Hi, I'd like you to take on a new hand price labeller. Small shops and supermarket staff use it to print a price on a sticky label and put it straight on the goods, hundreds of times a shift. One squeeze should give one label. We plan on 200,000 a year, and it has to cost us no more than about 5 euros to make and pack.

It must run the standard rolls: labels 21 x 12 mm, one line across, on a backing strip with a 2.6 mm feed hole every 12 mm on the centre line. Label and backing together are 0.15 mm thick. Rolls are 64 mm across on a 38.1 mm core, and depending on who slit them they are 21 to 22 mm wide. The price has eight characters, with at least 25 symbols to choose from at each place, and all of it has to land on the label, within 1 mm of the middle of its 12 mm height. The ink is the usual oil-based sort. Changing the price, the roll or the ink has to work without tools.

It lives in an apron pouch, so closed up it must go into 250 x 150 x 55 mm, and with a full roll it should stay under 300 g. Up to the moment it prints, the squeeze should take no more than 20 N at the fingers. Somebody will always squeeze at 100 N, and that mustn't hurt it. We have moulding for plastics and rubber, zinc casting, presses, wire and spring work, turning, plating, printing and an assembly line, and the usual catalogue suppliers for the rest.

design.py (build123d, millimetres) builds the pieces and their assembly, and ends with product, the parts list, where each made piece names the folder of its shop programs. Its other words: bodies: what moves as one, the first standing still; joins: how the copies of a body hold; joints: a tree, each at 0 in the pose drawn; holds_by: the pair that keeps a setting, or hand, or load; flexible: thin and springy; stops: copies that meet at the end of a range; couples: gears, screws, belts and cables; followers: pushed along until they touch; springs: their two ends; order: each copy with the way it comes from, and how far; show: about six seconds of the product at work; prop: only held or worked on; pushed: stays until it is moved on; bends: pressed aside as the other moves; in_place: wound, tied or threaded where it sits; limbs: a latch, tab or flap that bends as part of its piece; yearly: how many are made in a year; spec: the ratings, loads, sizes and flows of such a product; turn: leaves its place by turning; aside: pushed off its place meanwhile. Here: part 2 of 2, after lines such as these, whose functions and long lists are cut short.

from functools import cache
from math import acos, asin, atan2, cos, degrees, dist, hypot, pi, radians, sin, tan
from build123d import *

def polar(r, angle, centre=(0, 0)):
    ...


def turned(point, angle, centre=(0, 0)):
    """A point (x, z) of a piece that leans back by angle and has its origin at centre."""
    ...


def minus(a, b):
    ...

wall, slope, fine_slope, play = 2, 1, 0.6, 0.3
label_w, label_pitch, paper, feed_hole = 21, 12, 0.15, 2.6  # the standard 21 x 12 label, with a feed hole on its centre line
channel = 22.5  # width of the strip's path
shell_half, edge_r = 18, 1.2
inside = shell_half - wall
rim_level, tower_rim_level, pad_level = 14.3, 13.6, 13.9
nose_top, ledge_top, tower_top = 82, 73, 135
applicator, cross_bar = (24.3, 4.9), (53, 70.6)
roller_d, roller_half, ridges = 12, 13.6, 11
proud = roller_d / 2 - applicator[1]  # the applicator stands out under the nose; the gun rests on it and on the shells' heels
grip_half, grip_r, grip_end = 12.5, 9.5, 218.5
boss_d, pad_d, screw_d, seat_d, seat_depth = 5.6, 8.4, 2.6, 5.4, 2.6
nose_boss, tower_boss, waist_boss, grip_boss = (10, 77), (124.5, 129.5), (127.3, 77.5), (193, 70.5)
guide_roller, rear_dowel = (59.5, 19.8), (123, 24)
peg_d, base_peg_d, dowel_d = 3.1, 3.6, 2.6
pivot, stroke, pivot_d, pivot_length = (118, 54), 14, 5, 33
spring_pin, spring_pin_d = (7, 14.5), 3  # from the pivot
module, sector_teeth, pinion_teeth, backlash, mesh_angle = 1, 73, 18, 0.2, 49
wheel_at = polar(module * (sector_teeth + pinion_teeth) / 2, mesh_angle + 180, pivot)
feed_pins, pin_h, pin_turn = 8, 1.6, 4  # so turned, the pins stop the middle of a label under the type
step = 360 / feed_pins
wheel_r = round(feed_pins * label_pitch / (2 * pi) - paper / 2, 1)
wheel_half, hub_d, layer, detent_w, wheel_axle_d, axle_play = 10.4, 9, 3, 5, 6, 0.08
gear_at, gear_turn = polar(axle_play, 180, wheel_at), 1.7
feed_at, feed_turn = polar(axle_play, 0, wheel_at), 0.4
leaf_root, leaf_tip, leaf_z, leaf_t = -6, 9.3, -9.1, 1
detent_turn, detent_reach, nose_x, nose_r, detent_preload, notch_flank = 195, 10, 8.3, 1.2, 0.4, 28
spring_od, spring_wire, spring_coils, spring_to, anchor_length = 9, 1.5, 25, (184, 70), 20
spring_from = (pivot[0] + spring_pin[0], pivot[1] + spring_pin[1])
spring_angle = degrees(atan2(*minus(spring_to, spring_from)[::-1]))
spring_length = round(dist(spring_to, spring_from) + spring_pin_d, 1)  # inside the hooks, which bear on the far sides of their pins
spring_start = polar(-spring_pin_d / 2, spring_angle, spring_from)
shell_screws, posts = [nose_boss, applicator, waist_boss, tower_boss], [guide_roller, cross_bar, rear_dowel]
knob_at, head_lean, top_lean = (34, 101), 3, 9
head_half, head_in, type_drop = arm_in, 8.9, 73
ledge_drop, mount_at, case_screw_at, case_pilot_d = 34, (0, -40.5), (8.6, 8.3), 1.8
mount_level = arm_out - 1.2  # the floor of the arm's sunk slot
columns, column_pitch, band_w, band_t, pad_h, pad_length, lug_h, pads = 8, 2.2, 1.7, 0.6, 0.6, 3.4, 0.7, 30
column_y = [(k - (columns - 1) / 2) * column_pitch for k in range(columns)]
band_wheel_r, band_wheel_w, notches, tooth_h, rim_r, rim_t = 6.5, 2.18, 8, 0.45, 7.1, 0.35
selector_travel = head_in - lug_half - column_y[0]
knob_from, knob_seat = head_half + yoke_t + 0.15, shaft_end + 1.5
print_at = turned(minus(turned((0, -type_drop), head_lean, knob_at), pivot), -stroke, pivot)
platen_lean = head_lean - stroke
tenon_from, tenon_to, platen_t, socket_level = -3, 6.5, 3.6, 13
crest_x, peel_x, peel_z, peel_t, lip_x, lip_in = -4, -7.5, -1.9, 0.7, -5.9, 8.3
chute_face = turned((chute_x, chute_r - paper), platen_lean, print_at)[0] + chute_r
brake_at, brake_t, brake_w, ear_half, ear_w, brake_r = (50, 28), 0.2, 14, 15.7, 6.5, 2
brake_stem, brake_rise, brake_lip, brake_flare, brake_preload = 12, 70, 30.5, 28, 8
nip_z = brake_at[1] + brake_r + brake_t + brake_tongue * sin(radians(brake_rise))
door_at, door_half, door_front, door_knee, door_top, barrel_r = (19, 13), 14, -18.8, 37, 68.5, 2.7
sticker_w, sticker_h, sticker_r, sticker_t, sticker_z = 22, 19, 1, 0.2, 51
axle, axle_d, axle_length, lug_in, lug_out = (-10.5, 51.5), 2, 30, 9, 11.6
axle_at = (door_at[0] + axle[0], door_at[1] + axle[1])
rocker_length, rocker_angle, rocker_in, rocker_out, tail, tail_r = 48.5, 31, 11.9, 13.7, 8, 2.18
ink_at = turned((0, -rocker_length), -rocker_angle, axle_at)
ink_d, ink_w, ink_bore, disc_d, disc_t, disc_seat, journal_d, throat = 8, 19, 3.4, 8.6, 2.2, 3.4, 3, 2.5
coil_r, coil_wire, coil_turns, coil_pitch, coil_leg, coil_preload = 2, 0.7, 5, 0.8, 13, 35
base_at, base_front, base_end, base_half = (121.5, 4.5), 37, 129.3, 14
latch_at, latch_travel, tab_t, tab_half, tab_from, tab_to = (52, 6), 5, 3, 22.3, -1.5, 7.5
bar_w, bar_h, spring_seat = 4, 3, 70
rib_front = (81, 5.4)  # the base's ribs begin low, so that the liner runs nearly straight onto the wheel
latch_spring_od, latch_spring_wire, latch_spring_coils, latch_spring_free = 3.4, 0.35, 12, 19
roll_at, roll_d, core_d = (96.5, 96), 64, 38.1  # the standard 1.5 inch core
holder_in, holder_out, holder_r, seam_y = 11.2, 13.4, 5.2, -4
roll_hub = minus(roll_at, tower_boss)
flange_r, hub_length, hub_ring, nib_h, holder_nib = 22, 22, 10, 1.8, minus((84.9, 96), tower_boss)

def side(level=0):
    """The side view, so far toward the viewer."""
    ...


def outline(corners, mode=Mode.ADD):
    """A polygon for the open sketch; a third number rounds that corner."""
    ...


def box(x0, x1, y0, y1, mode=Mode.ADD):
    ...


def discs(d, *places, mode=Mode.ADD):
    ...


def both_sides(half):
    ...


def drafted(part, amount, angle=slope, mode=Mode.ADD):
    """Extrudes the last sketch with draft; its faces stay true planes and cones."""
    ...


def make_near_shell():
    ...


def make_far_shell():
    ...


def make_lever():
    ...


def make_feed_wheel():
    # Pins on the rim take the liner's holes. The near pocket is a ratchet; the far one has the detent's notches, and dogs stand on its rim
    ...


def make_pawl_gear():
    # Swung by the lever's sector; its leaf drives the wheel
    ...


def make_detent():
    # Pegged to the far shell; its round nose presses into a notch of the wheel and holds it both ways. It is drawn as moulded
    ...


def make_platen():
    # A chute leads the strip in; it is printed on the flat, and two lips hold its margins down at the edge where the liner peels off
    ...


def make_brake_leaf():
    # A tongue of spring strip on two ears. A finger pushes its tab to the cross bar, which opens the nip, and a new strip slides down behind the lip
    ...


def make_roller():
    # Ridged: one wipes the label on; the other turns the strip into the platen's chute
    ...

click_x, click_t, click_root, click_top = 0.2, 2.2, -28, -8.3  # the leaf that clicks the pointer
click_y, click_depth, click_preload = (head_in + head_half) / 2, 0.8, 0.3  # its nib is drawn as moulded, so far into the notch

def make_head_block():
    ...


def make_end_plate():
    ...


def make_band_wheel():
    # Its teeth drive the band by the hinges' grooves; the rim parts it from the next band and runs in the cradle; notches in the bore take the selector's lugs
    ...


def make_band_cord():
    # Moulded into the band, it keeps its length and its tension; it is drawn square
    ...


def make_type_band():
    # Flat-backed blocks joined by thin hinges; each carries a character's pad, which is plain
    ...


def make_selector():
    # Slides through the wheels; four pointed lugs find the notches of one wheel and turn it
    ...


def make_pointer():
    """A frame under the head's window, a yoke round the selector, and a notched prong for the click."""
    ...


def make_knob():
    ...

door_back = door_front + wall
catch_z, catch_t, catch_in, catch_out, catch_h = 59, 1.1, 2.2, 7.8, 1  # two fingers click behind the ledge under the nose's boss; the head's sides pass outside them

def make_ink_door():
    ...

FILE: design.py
def make_sticker():
    with BuildPart() as sticker:
        with BuildSketch():
            RectangleRounded(sticker_h, sticker_w, sticker_r)
        extrude(amount=sticker_t)
    return sticker.part


arm_w, bar_front, bar_top, fork_slit, fork_length = 6, 1, -10, 1.2, 6.5  # the rocker's arms, cross bar and forks


def rocker_gap():
    """The room between the rocker's arms."""
    with BuildPart() as gap:
        with BuildSketch(Plane.YZ.offset(-arm_w / 2)):
            box(-rocker_in - 0.05, rocker_in + 0.05, -rocker_length - 5, tail + 5)
        drafted(gap, arm_w, fine_slope)
    return gap.part

def make_ink_rocker():
    # Hangs on its axle; the tails stop on the door, and each arm ends in a fork whose prongs spring apart for the ink roller's journal
    with BuildPart() as rocker:
        with BuildSketch(side()):
            outline(both_sides([(tail_r, tail), (arm_w / 2, 0), (arm_w / 2, -rocker_length - 2.6, 0.6)]))
            discs(2 * tail_r, (0, tail))
            discs(axle_d + 0.2, (0, 0), mode=Mode.SUBTRACT)
            discs(journal_d + 0.25, (0, -rocker_length), mode=Mode.SUBTRACT)
            outline([(x, z - rocker_length) for x, z in both_sides([(throat / 2, 0), (throat / 2, -1.4), (2, -2.7)])], Mode.SUBTRACT)
            with Locations((0, fork_length / 2 - rocker_length)):
                SlotOverall(fork_length, fork_slit, rotation=90, mode=Mode.SUBTRACT)
        extrude(amount=rocker_out, both=True)
        add(rocker_gap(), mode=Mode.SUBTRACT)
        with BuildSketch(side()):
            box(bar_front, arm_w / 2, bar_top - 10, bar_top)
        extrude(amount=rocker_out, both=True)
    return rocker.part


def make_ink_spindle():
    # Carries the sleeve from journal to journal; its disc runs on the head's edge and sets the squeeze of the foam
    with BuildPart() as spindle:
        with BuildSketch(Plane.XY):
            end, outer = ink_w / 2, ink_w / 2 + disc_t
            outline([(0, -rocker_out), (journal_d / 2, -rocker_out), (journal_d / 2, -outer), (disc_d / 2, -outer), (disc_d / 2, -end), (ink_bore / 2 + 0.4, -end),
                     (ink_bore / 2 + 0.2, end), (disc_seat / 2, end), (disc_seat / 2, outer - 0.3), (journal_d / 2, outer), (journal_d / 2, rocker_out), (0, rocker_out)])
        revolve(axis=Axis.Y)
    return spindle.part


def make_ink_disc():
    # The second disc is pressed onto the spindle up to its shoulder, gate mark toward the foam, so that the roller is changed as one
    with BuildPart() as disc:
        with BuildSketch(side()):
            Circle(disc_d / 2)
            Circle((disc_seat - 0.1) / 2, mode=Mode.SUBTRACT)
        extrude(amount=-disc_t)
    return disc.part


def make_ink_sleeve():
    with BuildPart() as sleeve:  # porous, soaked with ink
        with BuildSketch(side()):
            Circle(ink_d / 2)
            Circle(ink_bore / 2, mode=Mode.SUBTRACT)
        extrude(amount=ink_w / 2, both=True)
    return sleeve.part


# The torsion spring's legs leave the coil at these angles: one bears on the door, one on the rocker's bar
door_leg = 180 - degrees(asin((axle[0] - door_back - coil_wire / 2) / hypot(coil_r, coil_leg)) - atan2(coil_r, coil_leg))
rocker_leg = rocker_angle + degrees(atan2(bar_top, bar_front) + acos((coil_r + coil_wire / 2) / hypot(bar_front, bar_top)))
coil_sweep = 360 * coil_turns - 180 + (door_leg - 180) - rocker_leg
coil_w = coil_pitch * coil_sweep / 360
leg_tips = [polar(coil_leg, door_leg + 90, polar(coil_r, door_leg)), polar(coil_leg, rocker_leg - 90, polar(coil_r, rocker_leg))]


def make_ink_spring():
    with BuildPart() as spring:
        with BuildSketch(side()):
            Circle(coil_r + coil_wire / 2 + 0.01)
            Circle(coil_r - coil_wire / 2 - 0.01, mode=Mode.SUBTRACT)
        extrude(amount=(coil_w + coil_wire) / 2 + 0.01, both=True)
        for angle, tip, y in zip((door_leg, rocker_leg), leg_tips, (-coil_w / 2, coil_w / 2)):
            start = at(polar(coil_r, angle), y)
            with BuildSketch(Plane(start, z_dir=Vector(at(tip, y)) - Vector(start))):
                Circle(coil_wire / 2)
            extrude(amount=coil_leg)
    return spring.part


# ---- Base and latch

def on_base(*corners):
    return [(*minus(c, base_at), *c[2:]) for c in corners]


hook_from, hook_reach, hook_out = 48, 2.2, 13.8


def base_gap():
    """The strip's channel between the hooks."""
    with BuildPart() as gap:
        with BuildSketch(Plane.XY.offset(wall - base_at[1] + 12)):
            box(-100, 20, -channel / 2 - 0.1, channel / 2 + 0.1)
        drafted(gap, -12, fine_slope)
    return gap.part


def make_base():
    # The hinged bottom: ribs hold the liner on the wheel's pins, two hooks guide the strip and take the latch
    floor, under, over = -base_at[1], latch_at[1] - bar_h / 2, latch_at[1] + bar_h / 2
    with BuildPart() as ribs:
        with BuildSketch(Plane.XY.offset(floor + wall)):
            for y in (5.2, 9.2):
                box(-50, -10, -y - 0.8, 0.8 - y)
        drafted(ribs, 6)
        with BuildSketch(side()):
            outline(on_base((73.5, wall), rib_front, (98, 6.6), (108, wall)))
            discs(2 * wheel_r + 1, minus(wheel_at, base_at), mode=Mode.SUBTRACT)
        extrude(amount=base_half, mode=Mode.INTERSECT)
    with BuildPart() as base:
        with BuildSketch(Plane.XY.offset(floor)):
            outline([(x - base_at[0], y) for x, y in ((base_front, 0), (base_front, play - socket_level), (hook_from - 0.3, play - socket_level), (hook_from - 0.3, -base_half), (base_end, -base_half), (base_end, 0))])
        extrude(amount=wall)
        with BuildSketch(side()):
            x = latch_at[0] - 0.2
            outline(on_base((hook_from, wall), (hook_from + 0.3, 12.5), (x - 1.5, 12.5), (x + hook_reach, over + 1), (x + hook_reach, over + 0.2), (x, over + 0.2),
                            (x, under - 0.05), (x + bar_w, under - 0.05), (x + bar_w + 3, wall)))
            outline([(-45, floor + wall), (-3.2, 3.2, 3), (3.2, 3.2, 3), (3.6, floor + wall)])
            Circle(base_peg_d / 2 + 0.12, mode=Mode.SUBTRACT)
        extrude(amount=hook_out)
        add(base_gap(), mode=Mode.SUBTRACT)
        add(ribs.part)
        mirror(about=Plane.XZ)
    return base.part


def make_latch():
    """A bar under the strip, with a tab through each shell and runners that close the windows."""
    with BuildPart() as latch:
        with BuildSketch(Plane.YZ):
            outline(both_sides([(rim_level, bar_h / 2), (rim_level, tab_to), (tab_half, tab_to, 2), (tab_half, tab_from, 2)]))
        extrude(amount=tab_t)
        with BuildSketch(Plane.YZ.offset(tab_t)):
            box(-rim_level + 0.1, rim_level - 0.1, -bar_h / 2, bar_h / 2)
        extrude(amount=bar_w - tab_t)
        with BuildSketch(Plane.YZ.offset(tab_t)):
            for way in (1, -1):
                box(way * rim_level, way * (inside - 0.2), tab_from, tab_to)
        drafted(latch, 8, fine_slope)
        with BuildSketch(Plane.YZ.offset(bar_w)):
            Circle(latch_spring_od / 2 - latch_spring_wire - 0.15)
        drafted(latch, 7)
    return latch.part


# ---- Roll holder and labels

def barrel_half(way):
    """The barrel from the plate on that side (1: far) to the seam, where four teeth key it to the other half."""
    with BuildPart() as barrel:
        with BuildSketch(side(-way * holder_in)):
            Circle(holder_r - 0.1 + 0.04 * way)
        drafted(barrel, way * holder_in - seam_y + way, fine_slope)
        with BuildSketch(side(way - seam_y)):
            for a in range(45 if way > 0 else 0, 360, 90):
                outline([(0, 0), polar(8, a - 1.2), polar(8, a + 46.2)])
        extrude(amount=-2 * way, mode=Mode.SUBTRACT)
    return barrel.part


def barrel_bore(way):
    with BuildPart() as bore:
        with BuildSketch(side(-way * holder_out)):
            Circle(boss_d / 2 + 0.18)
        drafted(bore, way * holder_out - seam_y + way, fine_slope)
    return bore.part


tongue_w, tongue_length, nib_w = 8, 26, 5


def make_roll_holder():
    """A plate with a scalloped thumb edge, and the hub that enters the roll's core."""
    edge = [(-49.5, 5, 1.5), (-46.3, -3.5, 4), (-47, -8, 3), (-46, -13)]
    with BuildPart() as hub:  # its upper part carries the roll over the whole width
        with BuildSketch(side(-holder_in)):
            discs(core_d - 0.5, roll_hub)
            discs(core_d - 4.1, roll_hub, mode=Mode.SUBTRACT)
        drafted(hub, hub_length, fine_slope)
        with BuildSketch(Plane.YZ.offset(roll_hub[0])):
            outline([(y, roll_hub[1] + z) for y, z in ((holder_in - hub_ring, -core_d), (holder_in - hub_ring, -12), (holder_in - hub_length, -4), (holder_in - hub_length, -core_d))])
        extrude(amount=core_d, both=True, mode=Mode.SUBTRACT)
    with BuildPart() as holder:
        with BuildSketch(side(-holder_in)):
            Circle(holder_r)
            outline([(0, holder_r), *edge, (-46, -34), (-15, -46), (4.3, -9, 2), (4.3, 0)])
            discs(2 * flange_r, roll_hub)
            x, z = holder_nib  # a tongue whose nib clicks behind the tower's rim
            box(x - 1.7, x + tongue_length, z - tongue_w / 2 - 1.2, z + tongue_w / 2 + 1.2, Mode.SUBTRACT)
            box(x - 0.5, x + tongue_length, z - tongue_w / 2, z + tongue_w / 2)
        extrude(amount=holder_in - holder_out)
        with BuildSketch(Plane.XY.offset(z)):  # it holds with a face of 60 degrees, and goes in on a ramp of 35
            crest = x + nib_h / tan(radians(60))
            outline([(x, holder_out), (crest, holder_out + nib_h), (crest + 0.5, holder_out + nib_h), (crest + 0.5 + nib_h / tan(radians(35)), holder_out)])
        extrude(amount=nib_w / 2, both=True)
        with BuildSketch(side(-holder_in)):  # a bead runs round the thumb's corner
            outline([*edge[:2], (-46.6, -5.5), (-44.2, -5.5), (-44, -3), (-46, 3.4), (-38, 3.4), (-38, 5)])
        extrude(amount=1)
        with BuildSketch(side(-holder_in)):  # blends the barrel into the plate
            discs(11.6, (-1.6, -1))
        drafted(holder, 2.6, 45)
        add(hub.part)
        add(barrel_half(1))
        add(barrel_bore(1), mode=Mode.SUBTRACT)
    return holder.part


def make_holder_sleeve():
    # The near part of the barrel; it has no arm, so that a roll goes straight onto the hub
    with BuildPart() as sleeve:
        with BuildSketch(side(holder_in)):
            Circle(holder_r)
        extrude(amount=holder_out - holder_in)
        add(barrel_half(-1))
        add(barrel_bore(-1), mode=Mode.SUBTRACT)
    return sleeve.part


def make_label_roll():
    with BuildPart() as roll:
        with BuildSketch(side()):
            Circle(roll_d / 2)
            Circle(core_d / 2, mode=Mode.SUBTRACT)
        extrude(amount=label_w / 2, both=True)
        turn = degrees(2 * label_pitch / roll_d)
        with Locations(*[Rot(0, k * turn - 87, 0) * Pos(0, 0, roll_d / 2) for k in range(int(360 / turn))]):
            Cylinder(feed_hole / 2, 1.2, mode=Mode.SUBTRACT)
    return roll.part


def make_label_strip():
    """Runs from the roll through the brake and round the guide roller to the peel edge; the liner goes back under the wheel and out at the rear."""
    start, r, wrap = polar(roll_d / 2 + paper / 2, 185, roll_at), roller_d / 2 + paper / 2, wheel_r + paper / 2
    peel = [turned((x, z - paper), platen_lean, print_at) for x, z in ((tenon_to, 0.08), (crest_x, 0.08), (peel_x - 0.1, peel_z + 0.2), (peel_x - 0.1, peel_z - peel_t + 0.05), (tenon_from, -platen_t - 0.1))]
    with BuildLine(side()) as path:
        Polyline(start, (chute_face - paper / 2, nip_z + 1), (chute_face - paper / 2, nip_z - 1), polar(r, -5, guide_roller))
        ThreePointArc(*[polar(r, a, guide_roller) for a in (-5, -40, -80)])
        Polyline(polar(r, -80, guide_roller), *peel, (spring_seat + 1.6, 3.1), (rib_front[0] + 0.3, rib_front[1] + 0.2), polar(wrap, -103, wheel_at))
        ThreePointArc(*[polar(wrap, a, wheel_at) for a in (-103, -90, -57)])
        Polyline(polar(wrap, -57, wheel_at), (98.2, 6.8), (base_end, 4))
    line = path.wire()
    with BuildPart() as strip:
        with BuildSketch(side()):
            add(Face(side().to_local_coords(line).offset_2d(paper / 2)))
        extrude(amount=label_w / 2, both=True)
        under_wheel = line.param_at_point(at(polar(wrap, -90, wheel_at))) * line.length + label_pitch * (pin_turn + feed_turn) / step
        spots = [(under_wheel % label_pitch + k * label_pitch) / line.length for k in range(int(line.length / label_pitch))]
        with Locations(*[Plane(line @ u, z_dir=(line % u).cross(Vector(0, 1, 0))) for u in spots]):
            Cylinder(feed_hole / 2, 1, mode=Mode.SUBTRACT)
    return strip.part


# ---- Coil springs, pins and screws

def make_tube(outer, wire, length):
    with BuildPart() as tube:
        with BuildSketch():
            Circle(outer / 2)
            Circle(outer / 2 - wire, mode=Mode.SUBTRACT)
        extrude(amount=length)
    return tube.part


def make_return_spring():
    return make_tube(spring_od, spring_wire, spring_length)


latch_spring_length = spring_seat - latch_at[0] - bar_w


def make_latch_spring():
    return make_tube(latch_spring_od, latch_spring_wire, latch_spring_length)


def make_screw(d, length):
    head_d, head_h = 1.9 * d, 0.83 * d
    with BuildPart() as screw:
        with BuildSketch(Plane.XZ):
            outline([(0, -length), (0.1 * d, -length), (d / 2, 0.8 * d - length), (d / 2, 0), (head_d / 2, 0), (head_d / 2, head_h, 0.55 * head_h), (0, head_h)])
        revolve(axis=Axis.Z)
        with BuildSketch(Plane.XY.offset(head_h)):
            Rectangle(1.1 * d, 0.25 * d)
            Rectangle(0.25 * d, 1.1 * d)
        extrude(amount=-0.6 * head_h, mode=Mode.SUBTRACT)
    return screw.part


def make_pin(d, length, edge=0.3):
    with BuildPart() as pin:
        Cylinder(d / 2, length, align=(Align.CENTER, Align.CENTER, Align.MIN))
        chamfer(pin.edges().filter_by(GeomType.CIRCLE), edge)
    return pin.part


def make_pivot_pin():
    return make_pin(pivot_d, pivot_length, 0.5)  # an ISO 2338 dowel pin


def make_rocker_axle():
    # A knurl at the near lug holds it in the door
    return make_pin(axle_d, axle_length)


def at(point, y=0):
    return [point[0], y, point[1]]


def spot(point, y=0):
    """A point of the side view, in the gun as it stands."""
    return [point[0], y, point[1] + proud]


def place(point=(0, 0), y=0, lean=0):
    return Location(spot(point, y), (0, lean, 0))


def across(point, level):
    """For a part whose z axis points out of the gun, on that side."""
    return place(point, -level) * Rot(90 if level > 0 else -90, 0, 0)


head = place(knob_at, 0, head_lean)

mount_screw_at = turned(mount_at, head_lean, knob_at)

if __name__ == "__main__":
    roller, band_wheel, band, cord, small_screw = make_roller(), make_band_wheel(), make_type_band(), make_band_cord(), make_screw(2.2, 9.5)
    shell_screw, mount_screw, washer = make_screw(screw_d, 25), make_screw(screw_d, 12), make_tube(6, 1.65, 0.5)
    assembly = Compound(children=[
        place() * make_far_shell(),  # Far shell-1
        place() * make_near_shell(),  # Near shell-1
        *[across(p, shell_half - seat_depth) * shell_screw for p in shell_screws],  # Shell screw
        across(wheel_at, shell_half - seat_depth) * mount_screw,  # Axle screw-1
        across(grip_boss, grip_half - seat_depth) * make_screw(screw_d, 19),  # Grip screw-1
        across(pivot, -pivot_length / 2) * Rot(180, 0, 0) * make_pivot_pin(),  # Pivot pin-1
        place(pivot) * make_lever(),  # Lever-1
        across(spring_from, -15) * Rot(180, 0, 0) * make_pin(spring_pin_d, 30),  # Spring pin-1
        across(spring_to, -anchor_length / 2) * Rot(180, 0, 0) * make_pin(spring_pin_d, anchor_length),  # Anchor pin-1
        place(spring_start, 0, 90 - spring_angle) * make_return_spring(),  # Return spring-1
        place(feed_at, 0, -feed_turn) * make_feed_wheel(),  # Feed wheel-1
        place(gear_at, -wheel_half - play, -gear_turn) * make_pawl_gear(),  # Pawl gear-1
        place(wheel_at, wheel_half + play, -detent_turn) * make_detent(),  # Detent-1
        place(print_at, 0, platen_lean) * make_platen(),  # Platen-1
        place(brake_at) * make_brake_leaf(),  # Brake leaf-1
        *[place(p) * roller for p in (applicator, guide_roller)],  # Roller
        head * make_head_block(),  # Head block-1
        head * make_end_plate(),  # End plate-1
        across(turned(case_screw_at, head_lean, knob_at), head_half - 1.4) * small_screw,  # Case screw-1
        *[across(mount_screw_at, way * mount_level) * washer for way in (1, -1)],  # Washer
        *[across(mount_screw_at, way * (mount_level + 0.5)) * mount_screw for way in (1, -1)],  # Head screw
        *[head * Pos(0, y, 0) * band_wheel for y in column_y],  # Band wheel
        *[head * Pos(0, y - rim_t / 2, 0) * band for y in column_y],  # Type band
        *[head * Pos(0, y - rim_t / 2, 0) * cord for y in column_y],  # Band cord
        head * make_selector(),  # Selector-1
        head * Rot(0, top_lean, 0) * make_pointer(),  # Pointer-1
        head * Pos(0, knob_from, 0) * make_knob(),  # Knob-1
        across(knob_at, -knob_seat) * small_screw,  # Knob screw-1
        place(door_at) * make_ink_door(),  # Ink door-1
        place((door_at[0] + door_front, door_at[1] + sticker_z), 0, 90) * make_sticker(),  # Sticker-1
        across(axle_at, -axle_length / 2) * Rot(180, 0, 0) * make_rocker_axle(),  # Rocker axle-1
        place(axle_at, 0, -rocker_angle) * make_ink_rocker(),  # Ink rocker-1
        place(axle_at) * make_ink_spring(),  # Ink spring-1
        place(ink_at) * make_ink_spindle(),  # Ink spindle-1
        place(ink_at, ink_w / 2) * make_ink_disc(),  # Ink disc-1
        place(ink_at) * make_ink_sleeve(),  # Ink sleeve-1
        place(base_at) * make_base(),  # Base-1
        place(latch_at) * make_latch(),  # Latch-1
        place((latch_at[0] + bar_w, latch_at[1]), 0, 90) * make_latch_spring(),  # Latch spring-1
        place(tower_boss) * make_roll_holder(),  # Roll holder-1
        place(tower_boss) * make_holder_sleeve(),  # Holder sleeve-1
        place(roll_at) * make_label_roll(),  # Label roll-1
        place() * make_label_strip(),  # Label strip-1
    ])


def made(name, material, finish, **more):
    return {name: {"folder": name.lower().replace(" ", "_"), "material": material, "finish": finish, **more}}


def copies(name, count):
    return [f"{name}-{k + 1}" for k in range(count)]


def hinge(name, on, moves, point, axis=(0, -1, 0), **more):
    return {"name": name, "type": "hinge", "on": on, "moves": moves, "at": spot(point), "axis": axis, **more}


def put(names, way=None, travel=0):
    return {"put": [names] if isinstance(names, str) else names, **({"from": way, "travel": travel} if way else {})}


def limb(name, copy, low, high, root, axis, swing):
    return {"name": name, "of": copy, "box": [low, high], "at": root, "axis": axis, "range": [0, swing]}


near, far, column_numbers = [0, -1, 0], [0, 1, 0], range(1, columns + 1)
door_swing, catch_bend, ink_swing, base_swing, holder_swing, pawl_lift, release_bend = 141, 4.4, 13.5, 47, 203, 6, 11.3
red, black, white, acetal = "#c2203a plastic", "#232328 plastic", "white plastic", "acetal (POM)"
product = {
    "name": "Price labeller",
    "yearly": 200000,
    "pieces": {
        **made("Far shell", "ABS", red), **made("Near shell", "ABS", red), **made("Pointer", "ABS", red),
        **made("Lever", "ABS", black), **made("Head block", "ABS", black), **made("End plate", "ABS", black),
        **made("Knob", "ABS", black), **made("Ink door", "ABS", black), **made("Base", "ABS", black),
        **made("Roll holder", "ABS", black), **made("Holder sleeve", "ABS", black),
        **made("Feed wheel", acetal, white), **made("Pawl gear", acetal, white), **made("Detent", acetal, white),
        **made("Platen", acetal, black), **made("Roller", acetal, black), **made("Latch", acetal, black),
        **made("Band wheel", acetal, black), **made("Selector", acetal, black),
        **made("Ink rocker", acetal, black), **made("Ink spindle", acetal, black), **made("Ink disc", acetal, black),
        **made("Type band", "rubber NBR", "black rubber"), **made("Ink sleeve", "foam", "black foam"), **made("Sticker", "PVC", white),
        **made("Rocker axle", "cold-heading steel C10C", "zinc steel"),
        **made("Return spring", "spring steel", "steel"), **made("Latch spring", "spring steel", "steel"), **made("Ink spring", "spring steel", "steel", flexible=True),
        **made("Brake leaf", "stainless spring steel 301", "stainless steel", flexible=True),
        "Band cord": {"bought": "polyester cord 0.2", "material": "PET", "finish": "white", "grams": 0.01, "flexible": True},
        "Shell screw": {"bought": "TAPPING 2.6x25"}, "Grip screw": {"bought": "TAPPING 2.6x19"}, **{name: {"bought": "TAPPING 2.6x12"} for name in ("Head screw", "Axle screw")},
        **{name: {"bought": "TAPPING 2.2x9.5", "finish": "blackened steel"} for name in ("Case screw", "Knob screw")},
        "Washer": {"bought": "ISO7089 M2.5"}, "Pivot pin": {"bought": f"ISO2338 {pivot_d}x{pivot_length}"}, "Spring pin": {"bought": "ISO2338 3x30"}, "Anchor pin": {"bought": "ISO2338 3x20"},
        "Label roll": {"bought": "roll of labels 21 x 12", "material": "card", "finish": "white paper", "grams": 38, "prop": True},
        "Label strip": {"bought": "roll of labels 21 x 12", "material": "card", "finish": "white paper", "grams": 0.7, "prop": True, "flexible": True},
    },
    "bodies": {
        "frame": ["Far shell-1"],
        "lever": ["Lever-1", "Spring pin-1", "Head block-1", "End plate-1", "Case screw-1", *copies("Washer", 2), *copies("Head screw", 2), *copies("Type band", columns), *copies("Band cord", columns)],
        "pawl gear": ["Pawl gear-1"], "feed wheel": ["Feed wheel-1"], "applicator": ["Roller-1"], "guide roller": ["Roller-2"],
        "pointer": ["Pointer-1"], "selector": ["Selector-1", "Knob-1", "Knob screw-1"], **{f"wheel {k}": [f"Band wheel-{k}"] for k in column_numbers},
        "door": ["Ink door-1", "Sticker-1", "Rocker axle-1", "Ink spring-1"], "rocker": ["Ink rocker-1"], "ink roller": ["Ink spindle-1", "Ink sleeve-1", "Ink disc-1"],
        "base": ["Base-1"], "latch": ["Latch-1"], "holder": ["Roll holder-1", "Holder sleeve-1"], "roll": ["Label roll-1"],
    },
    "joins": [["Rocker axle-1", "Ink door-1", "press"], ["Sticker-1", "Ink door-1", "glue"], ["Ink spindle-1", "Ink sleeve-1", "press"], ["Ink spindle-1", "Ink disc-1", "press"],
              ["Pivot pin-1", "Far shell-1", "press"], *[[f"Type band-{k}", f"Band cord-{k}", "overmould"] for k in column_numbers]],
    "joints": [
        hinge("squeeze", "frame", "lever", pivot, range=[0, stroke]),
        hinge("cock", "frame", "pawl gear", gear_at),
        hinge("feed", "frame", "feed wheel", feed_at, holds_by=["Detent-1", "Feed wheel-1"]),
        hinge("wipe", "frame", "applicator", applicator), hinge("guide", "frame", "guide roller", guide_roller),
        {"name": "column", "type": "slide", "on": "lever", "moves": "pointer", "at": spot(knob_at), "axis": far, "range": [0, selector_travel], "holds_by": ["Head block-1", "Pointer-1"]},
        hinge("dial", "pointer", "selector", knob_at, holds_by=["Selector-1", "Band wheel-1"]),  # or whichever wheel its lugs stand in
        *[hinge(f"digit {k}", "lever", f"wheel {k}", knob_at, holds_by=[f"Type band-{k}", f"Band wheel-{k}"]) for k in column_numbers],
        # A pull on the thumb tab itself cams the catch aside
        hinge("door", "frame", "door", door_at, range=[0, door_swing], after={"door catch": catch_bend}, holds_by=["door catch", "Far shell-1"], lifted=True),
        hinge("ink", "door", "rocker", axle_at, far, range=[0, ink_swing]),
        hinge("inking", "rocker", "ink roller", ink_at),
        {"name": "latch", "type": "slide", "on": "frame", "moves": "latch", "at": spot(latch_at), "axis": [1, 0, 0], "range": [0, latch_travel]},
        hinge("base", "frame", "base", base_at, range=[0, base_swing], after={"latch": latch_travel}, holds_by=["Latch-1", "Base-1"], lifted=True),
        hinge("holder", "frame", "holder", tower_boss, far, range=[0, holder_swing], holds_by=["Roll holder-1", "Far shell-1"]),
        hinge("unwind", "holder", "roll", roll_at),  # with the holder open, the roll slides off its hub
    ],
    "stops": [{"joint": joint, "at": value, "between": pair} for joint, value, *pair in (
        ("squeeze", 0, "Lever-1", "Far shell-1"), ("squeeze", stroke, "Type band-4", "Label strip-1"),  # all the bands land, and the platen backs the strip
        ("column", 0, "Pointer-1", "Head block-1"), ("column", selector_travel, "Selector-1", "Head block-1"),
        ("door", 0, "Ink door-1", "Far shell-1"), ("door", door_swing, "Ink door-1", "Roller-1"),
        ("ink", 0, "Ink rocker-1", "Ink door-1"), ("ink", ink_swing, "Ink rocker-1", "Ink door-1"),
        ("latch", 0, "Latch-1", "Far shell-1"), ("latch", latch_travel, "Latch-1", "Far shell-1"),
        ("base", 0, "Base-1", "Latch-1"), ("base", base_swing, "Base-1", "Far shell-1"),
        ("holder", 0, "Roll holder-1", "Far shell-1"), ("holder", holder_swing, "Roll holder-1", "Far shell-1"),
        ("brake release", release_bend, "brake release", "Far shell-1"))],
    "couples": [{"follows": "cock", "drive": "squeeze", "ratio": -sector_teeth / pinion_teeth, "between": ["Pawl gear-1", "Lever-1"]}],
    "limbs": [
        *[limb(name, copy, [leaf_root + 0.7, -detent_w - 1, leaf_z - 1.5], [leaf_tip + 1, layer + 1, leaf_z + 1.5], spot(turned((leaf_root + 0.7, leaf_z), lean, hub), y), near, pawl_lift)
          for name, copy, hub, lean, y in (("pawl", "Pawl gear-1", gear_at, -gear_turn, layer / 2 - wheel_half - play), ("detent", "Detent-1", wheel_at, -detent_turn, wheel_half + play - detent_w / 2))],
        limb("click", "Head block-1", [-1.6, head_in - 0.05, click_root + 0.1], [click_x + click_t + 0.05, head_half + 0.1, click_top + 0.3],
             spot(turned((0, click_root + 0.1), head_lean, knob_at), click_y), far, 3.6),
        limb("door catch", "Ink door-1", [door_back + 0.1, -lug_out - 1, catch_z - 1], [0, lug_out + 1, catch_z + 4],
             spot(turned((door_back + 0.1, catch_z + catch_t / 2), 0, door_at)), far, catch_bend),
        limb("holder catch", "Roll holder-1", [holder_nib[0] - 1, holder_in - 1, holder_nib[1] - tongue_w / 2 - 0.5],
             [holder_nib[0] + tongue_length - 0.1, holder_out + nib_h + 1, holder_nib[1] + tongue_w / 2 + 0.5],
             spot(turned((holder_nib[0] + tongue_length - 0.1, holder_nib[1]), 0, tower_boss), (holder_in + holder_out) / 2), [0, 0, 1], 5),
        limb("brake release", "Brake leaf-1", [brake_stem, -brake_w, -1], [chute_face - brake_at[0], brake_w, ledge_top - brake_at[1] + 1],
             spot(turned((brake_stem, brake_t / 2), 0, brake_at)), near, release_bend),
    ],
    "followers": [
        {"joint": "feed", "between": ["Feed wheel-1", "pawl"], "pushed": True},
        {"joint": "digit 1", "between": ["Band wheel-1", "Selector-1"], "pushed": True},  # the selector turns each of the other wheels likewise
        *[{"joint": joint, "between": pair, "toward": -1} for joint, *pair in (
            ("ink", "Ink spindle-1", "End plate-1"), ("detent", "detent", "Feed wheel-1"), ("click", "click", "Pointer-1"),
            ("holder catch", "holder catch", "Far shell-1"))],
    ],
    "bends": [["Label strip-1", "Label roll-1"], ["Label strip-1", "Feed wheel-1"],  # the wheel's pins draw the strip on and unwind the roll
              *[[f"Type band-{k}", f"Band wheel-{k}"] for k in column_numbers]],
    "springs": [
        {"copy": "Return spring-1", "from": ["lever", spot(spring_start)], "to": ["frame", spot(polar(spring_length, spring_angle, spring_start))]},
        {"copy": "Latch spring-1", "from": ["latch", spot((latch_at[0] + bar_w, latch_at[1]))], "to": ["frame", spot((spring_seat, latch_at[1]))]},
        {"copy": "Ink spring-1", "from": ["door", spot(turned(leg_tips[0], 0, axle_at), -coil_w / 2)], "to": ["rocker", spot(turned(leg_tips[1], 0, axle_at), coil_w / 2)]},
    ],
    "order": [
        *[{"group": f"band {k}", "steps": [put(f"Band cord-{k}"), {"put": [f"Type band-{k}"], "in_place": "poured"}]} for k in column_numbers],
        {"group": "head", "steps": [
            put("Head block-1"),
            *[s for k in column_numbers[::-1] for s in (put(f"Band wheel-{k}", near, 25), put(f"@band {k}", near, 25))],
            put("Selector-1", near, 40), put("Pointer-1", far, 32), put("Knob-1", far, 12), put("Knob screw-1", far, 14), put("End plate-1", near, 10), put("Case screw-1", near, 12)]},
        {"group": "lever", "steps": [put("Lever-1"), put("Spring pin-1", near, 32)]},
        # Wheel and pawl gear are nested between the lever's arms, mark to mark, and go onto their shafts with it
        {"group": "feed", "steps": [put("Feed wheel-1"), put("Pawl gear-1", near, 10), put("@lever", at(polar(1, mesh_angle)), 40)]},
        {"group": "ink roller", "steps": [put("Ink spindle-1"), put("Ink sleeve-1", far, 25), put("Ink disc-1", far, 8)]},
        {"group": "door", "steps": [
            put("Ink door-1"), put("Sticker-1", [-1, 0, 0], 5), put("Ink spring-1", [1, 0, 0], 20), put("Ink rocker-1", [1, 0, 0], 25), put("Rocker axle-1", near, 32),
            put("@ink roller", at(turned((0, -1), -rocker_angle)), 10)]},
        {"group": "roll", "steps": [put("Roll holder-1"), put("Label roll-1", near, 20), put("Holder sleeve-1", near, 20)]},
        put("Far shell-1"),
        *[put(name, near, 40) for name in ("Pivot pin-1", "Anchor pin-1", "Detent-1")],
        put(["@feed", "Brake leaf-1"], near, 40),  # the leaf is still slack; its lip stands between the lever's arms
        {"group": "latch", "steps": [put("Latch-1"), put("Latch spring-1", [1, 0, 0], 10)]},
        put(["@latch", "Platen-1"], near, 45),  # the chute lies over the latch's bar; the leaf is held back by its tab
        *[put(name, near, 40) for name in ("Roller-1", "Roller-2", "@door")],
        {"put": ["Base-1"], "path": [[0, -2.7, 0], [0, 0, -20]], "aside": {"Latch-1": [latch_travel, 0, 0]}},
        {**put("@roll", near, 40), "turn": {"at": spot(tower_boss), "axis": far, "angle": 110}},
        put("Near shell-1", near, 25), put([*copies("Shell screw", len(shell_screws)), "Axle screw-1", "Grip screw-1"], near, 30),
        # The spring is hooked on when the case is shut, through the grip's open underside
        {**put("Return spring-1", at(polar(1, spring_angle - 20)), 100), "turn": {"at": spot(spring_from), "axis": far, "angle": 20}},
        put("@head", at(turned((0, 1), head_lean)), 65),
        put("Washer-1", near, 12), put("Head screw-1", near, 20), put("Washer-2", far, 12), put("Head screw-2", far, 20),
        {"put": ["Label strip-1"], "in_place": "threaded"},
    ],
    "show": [{"move": {"column": 3 * column_pitch}, "seconds": 0.7}, {"move": {"column": 0}, "seconds": 0.5}, {"move": {"dial": 2 * 360 / notches}, "seconds": 0.8},
             {"move": {"squeeze": stroke, "pawl": pawl_lift}, "seconds": 1.6}, {"move": {"pawl": 0}, "seconds": 0.2}, {"move": {"squeeze": 0}, "seconds": 1.8}],
    "spec": {"size": [222, 47, 136], "grams": 256,
             "work": [{"drive": "squeeze", "by": "hand", "out": "cock", "travel": step}],  # the squeeze cocks the pawl, and the spring then feeds one label
             "loads": [{"on": "Lever-1", "newtons": 100, "way": at(polar(1, 65)), "at": spot(turned((74, -38), 0, pivot))}]},  # a hard squeeze, twice the most that printing takes
}
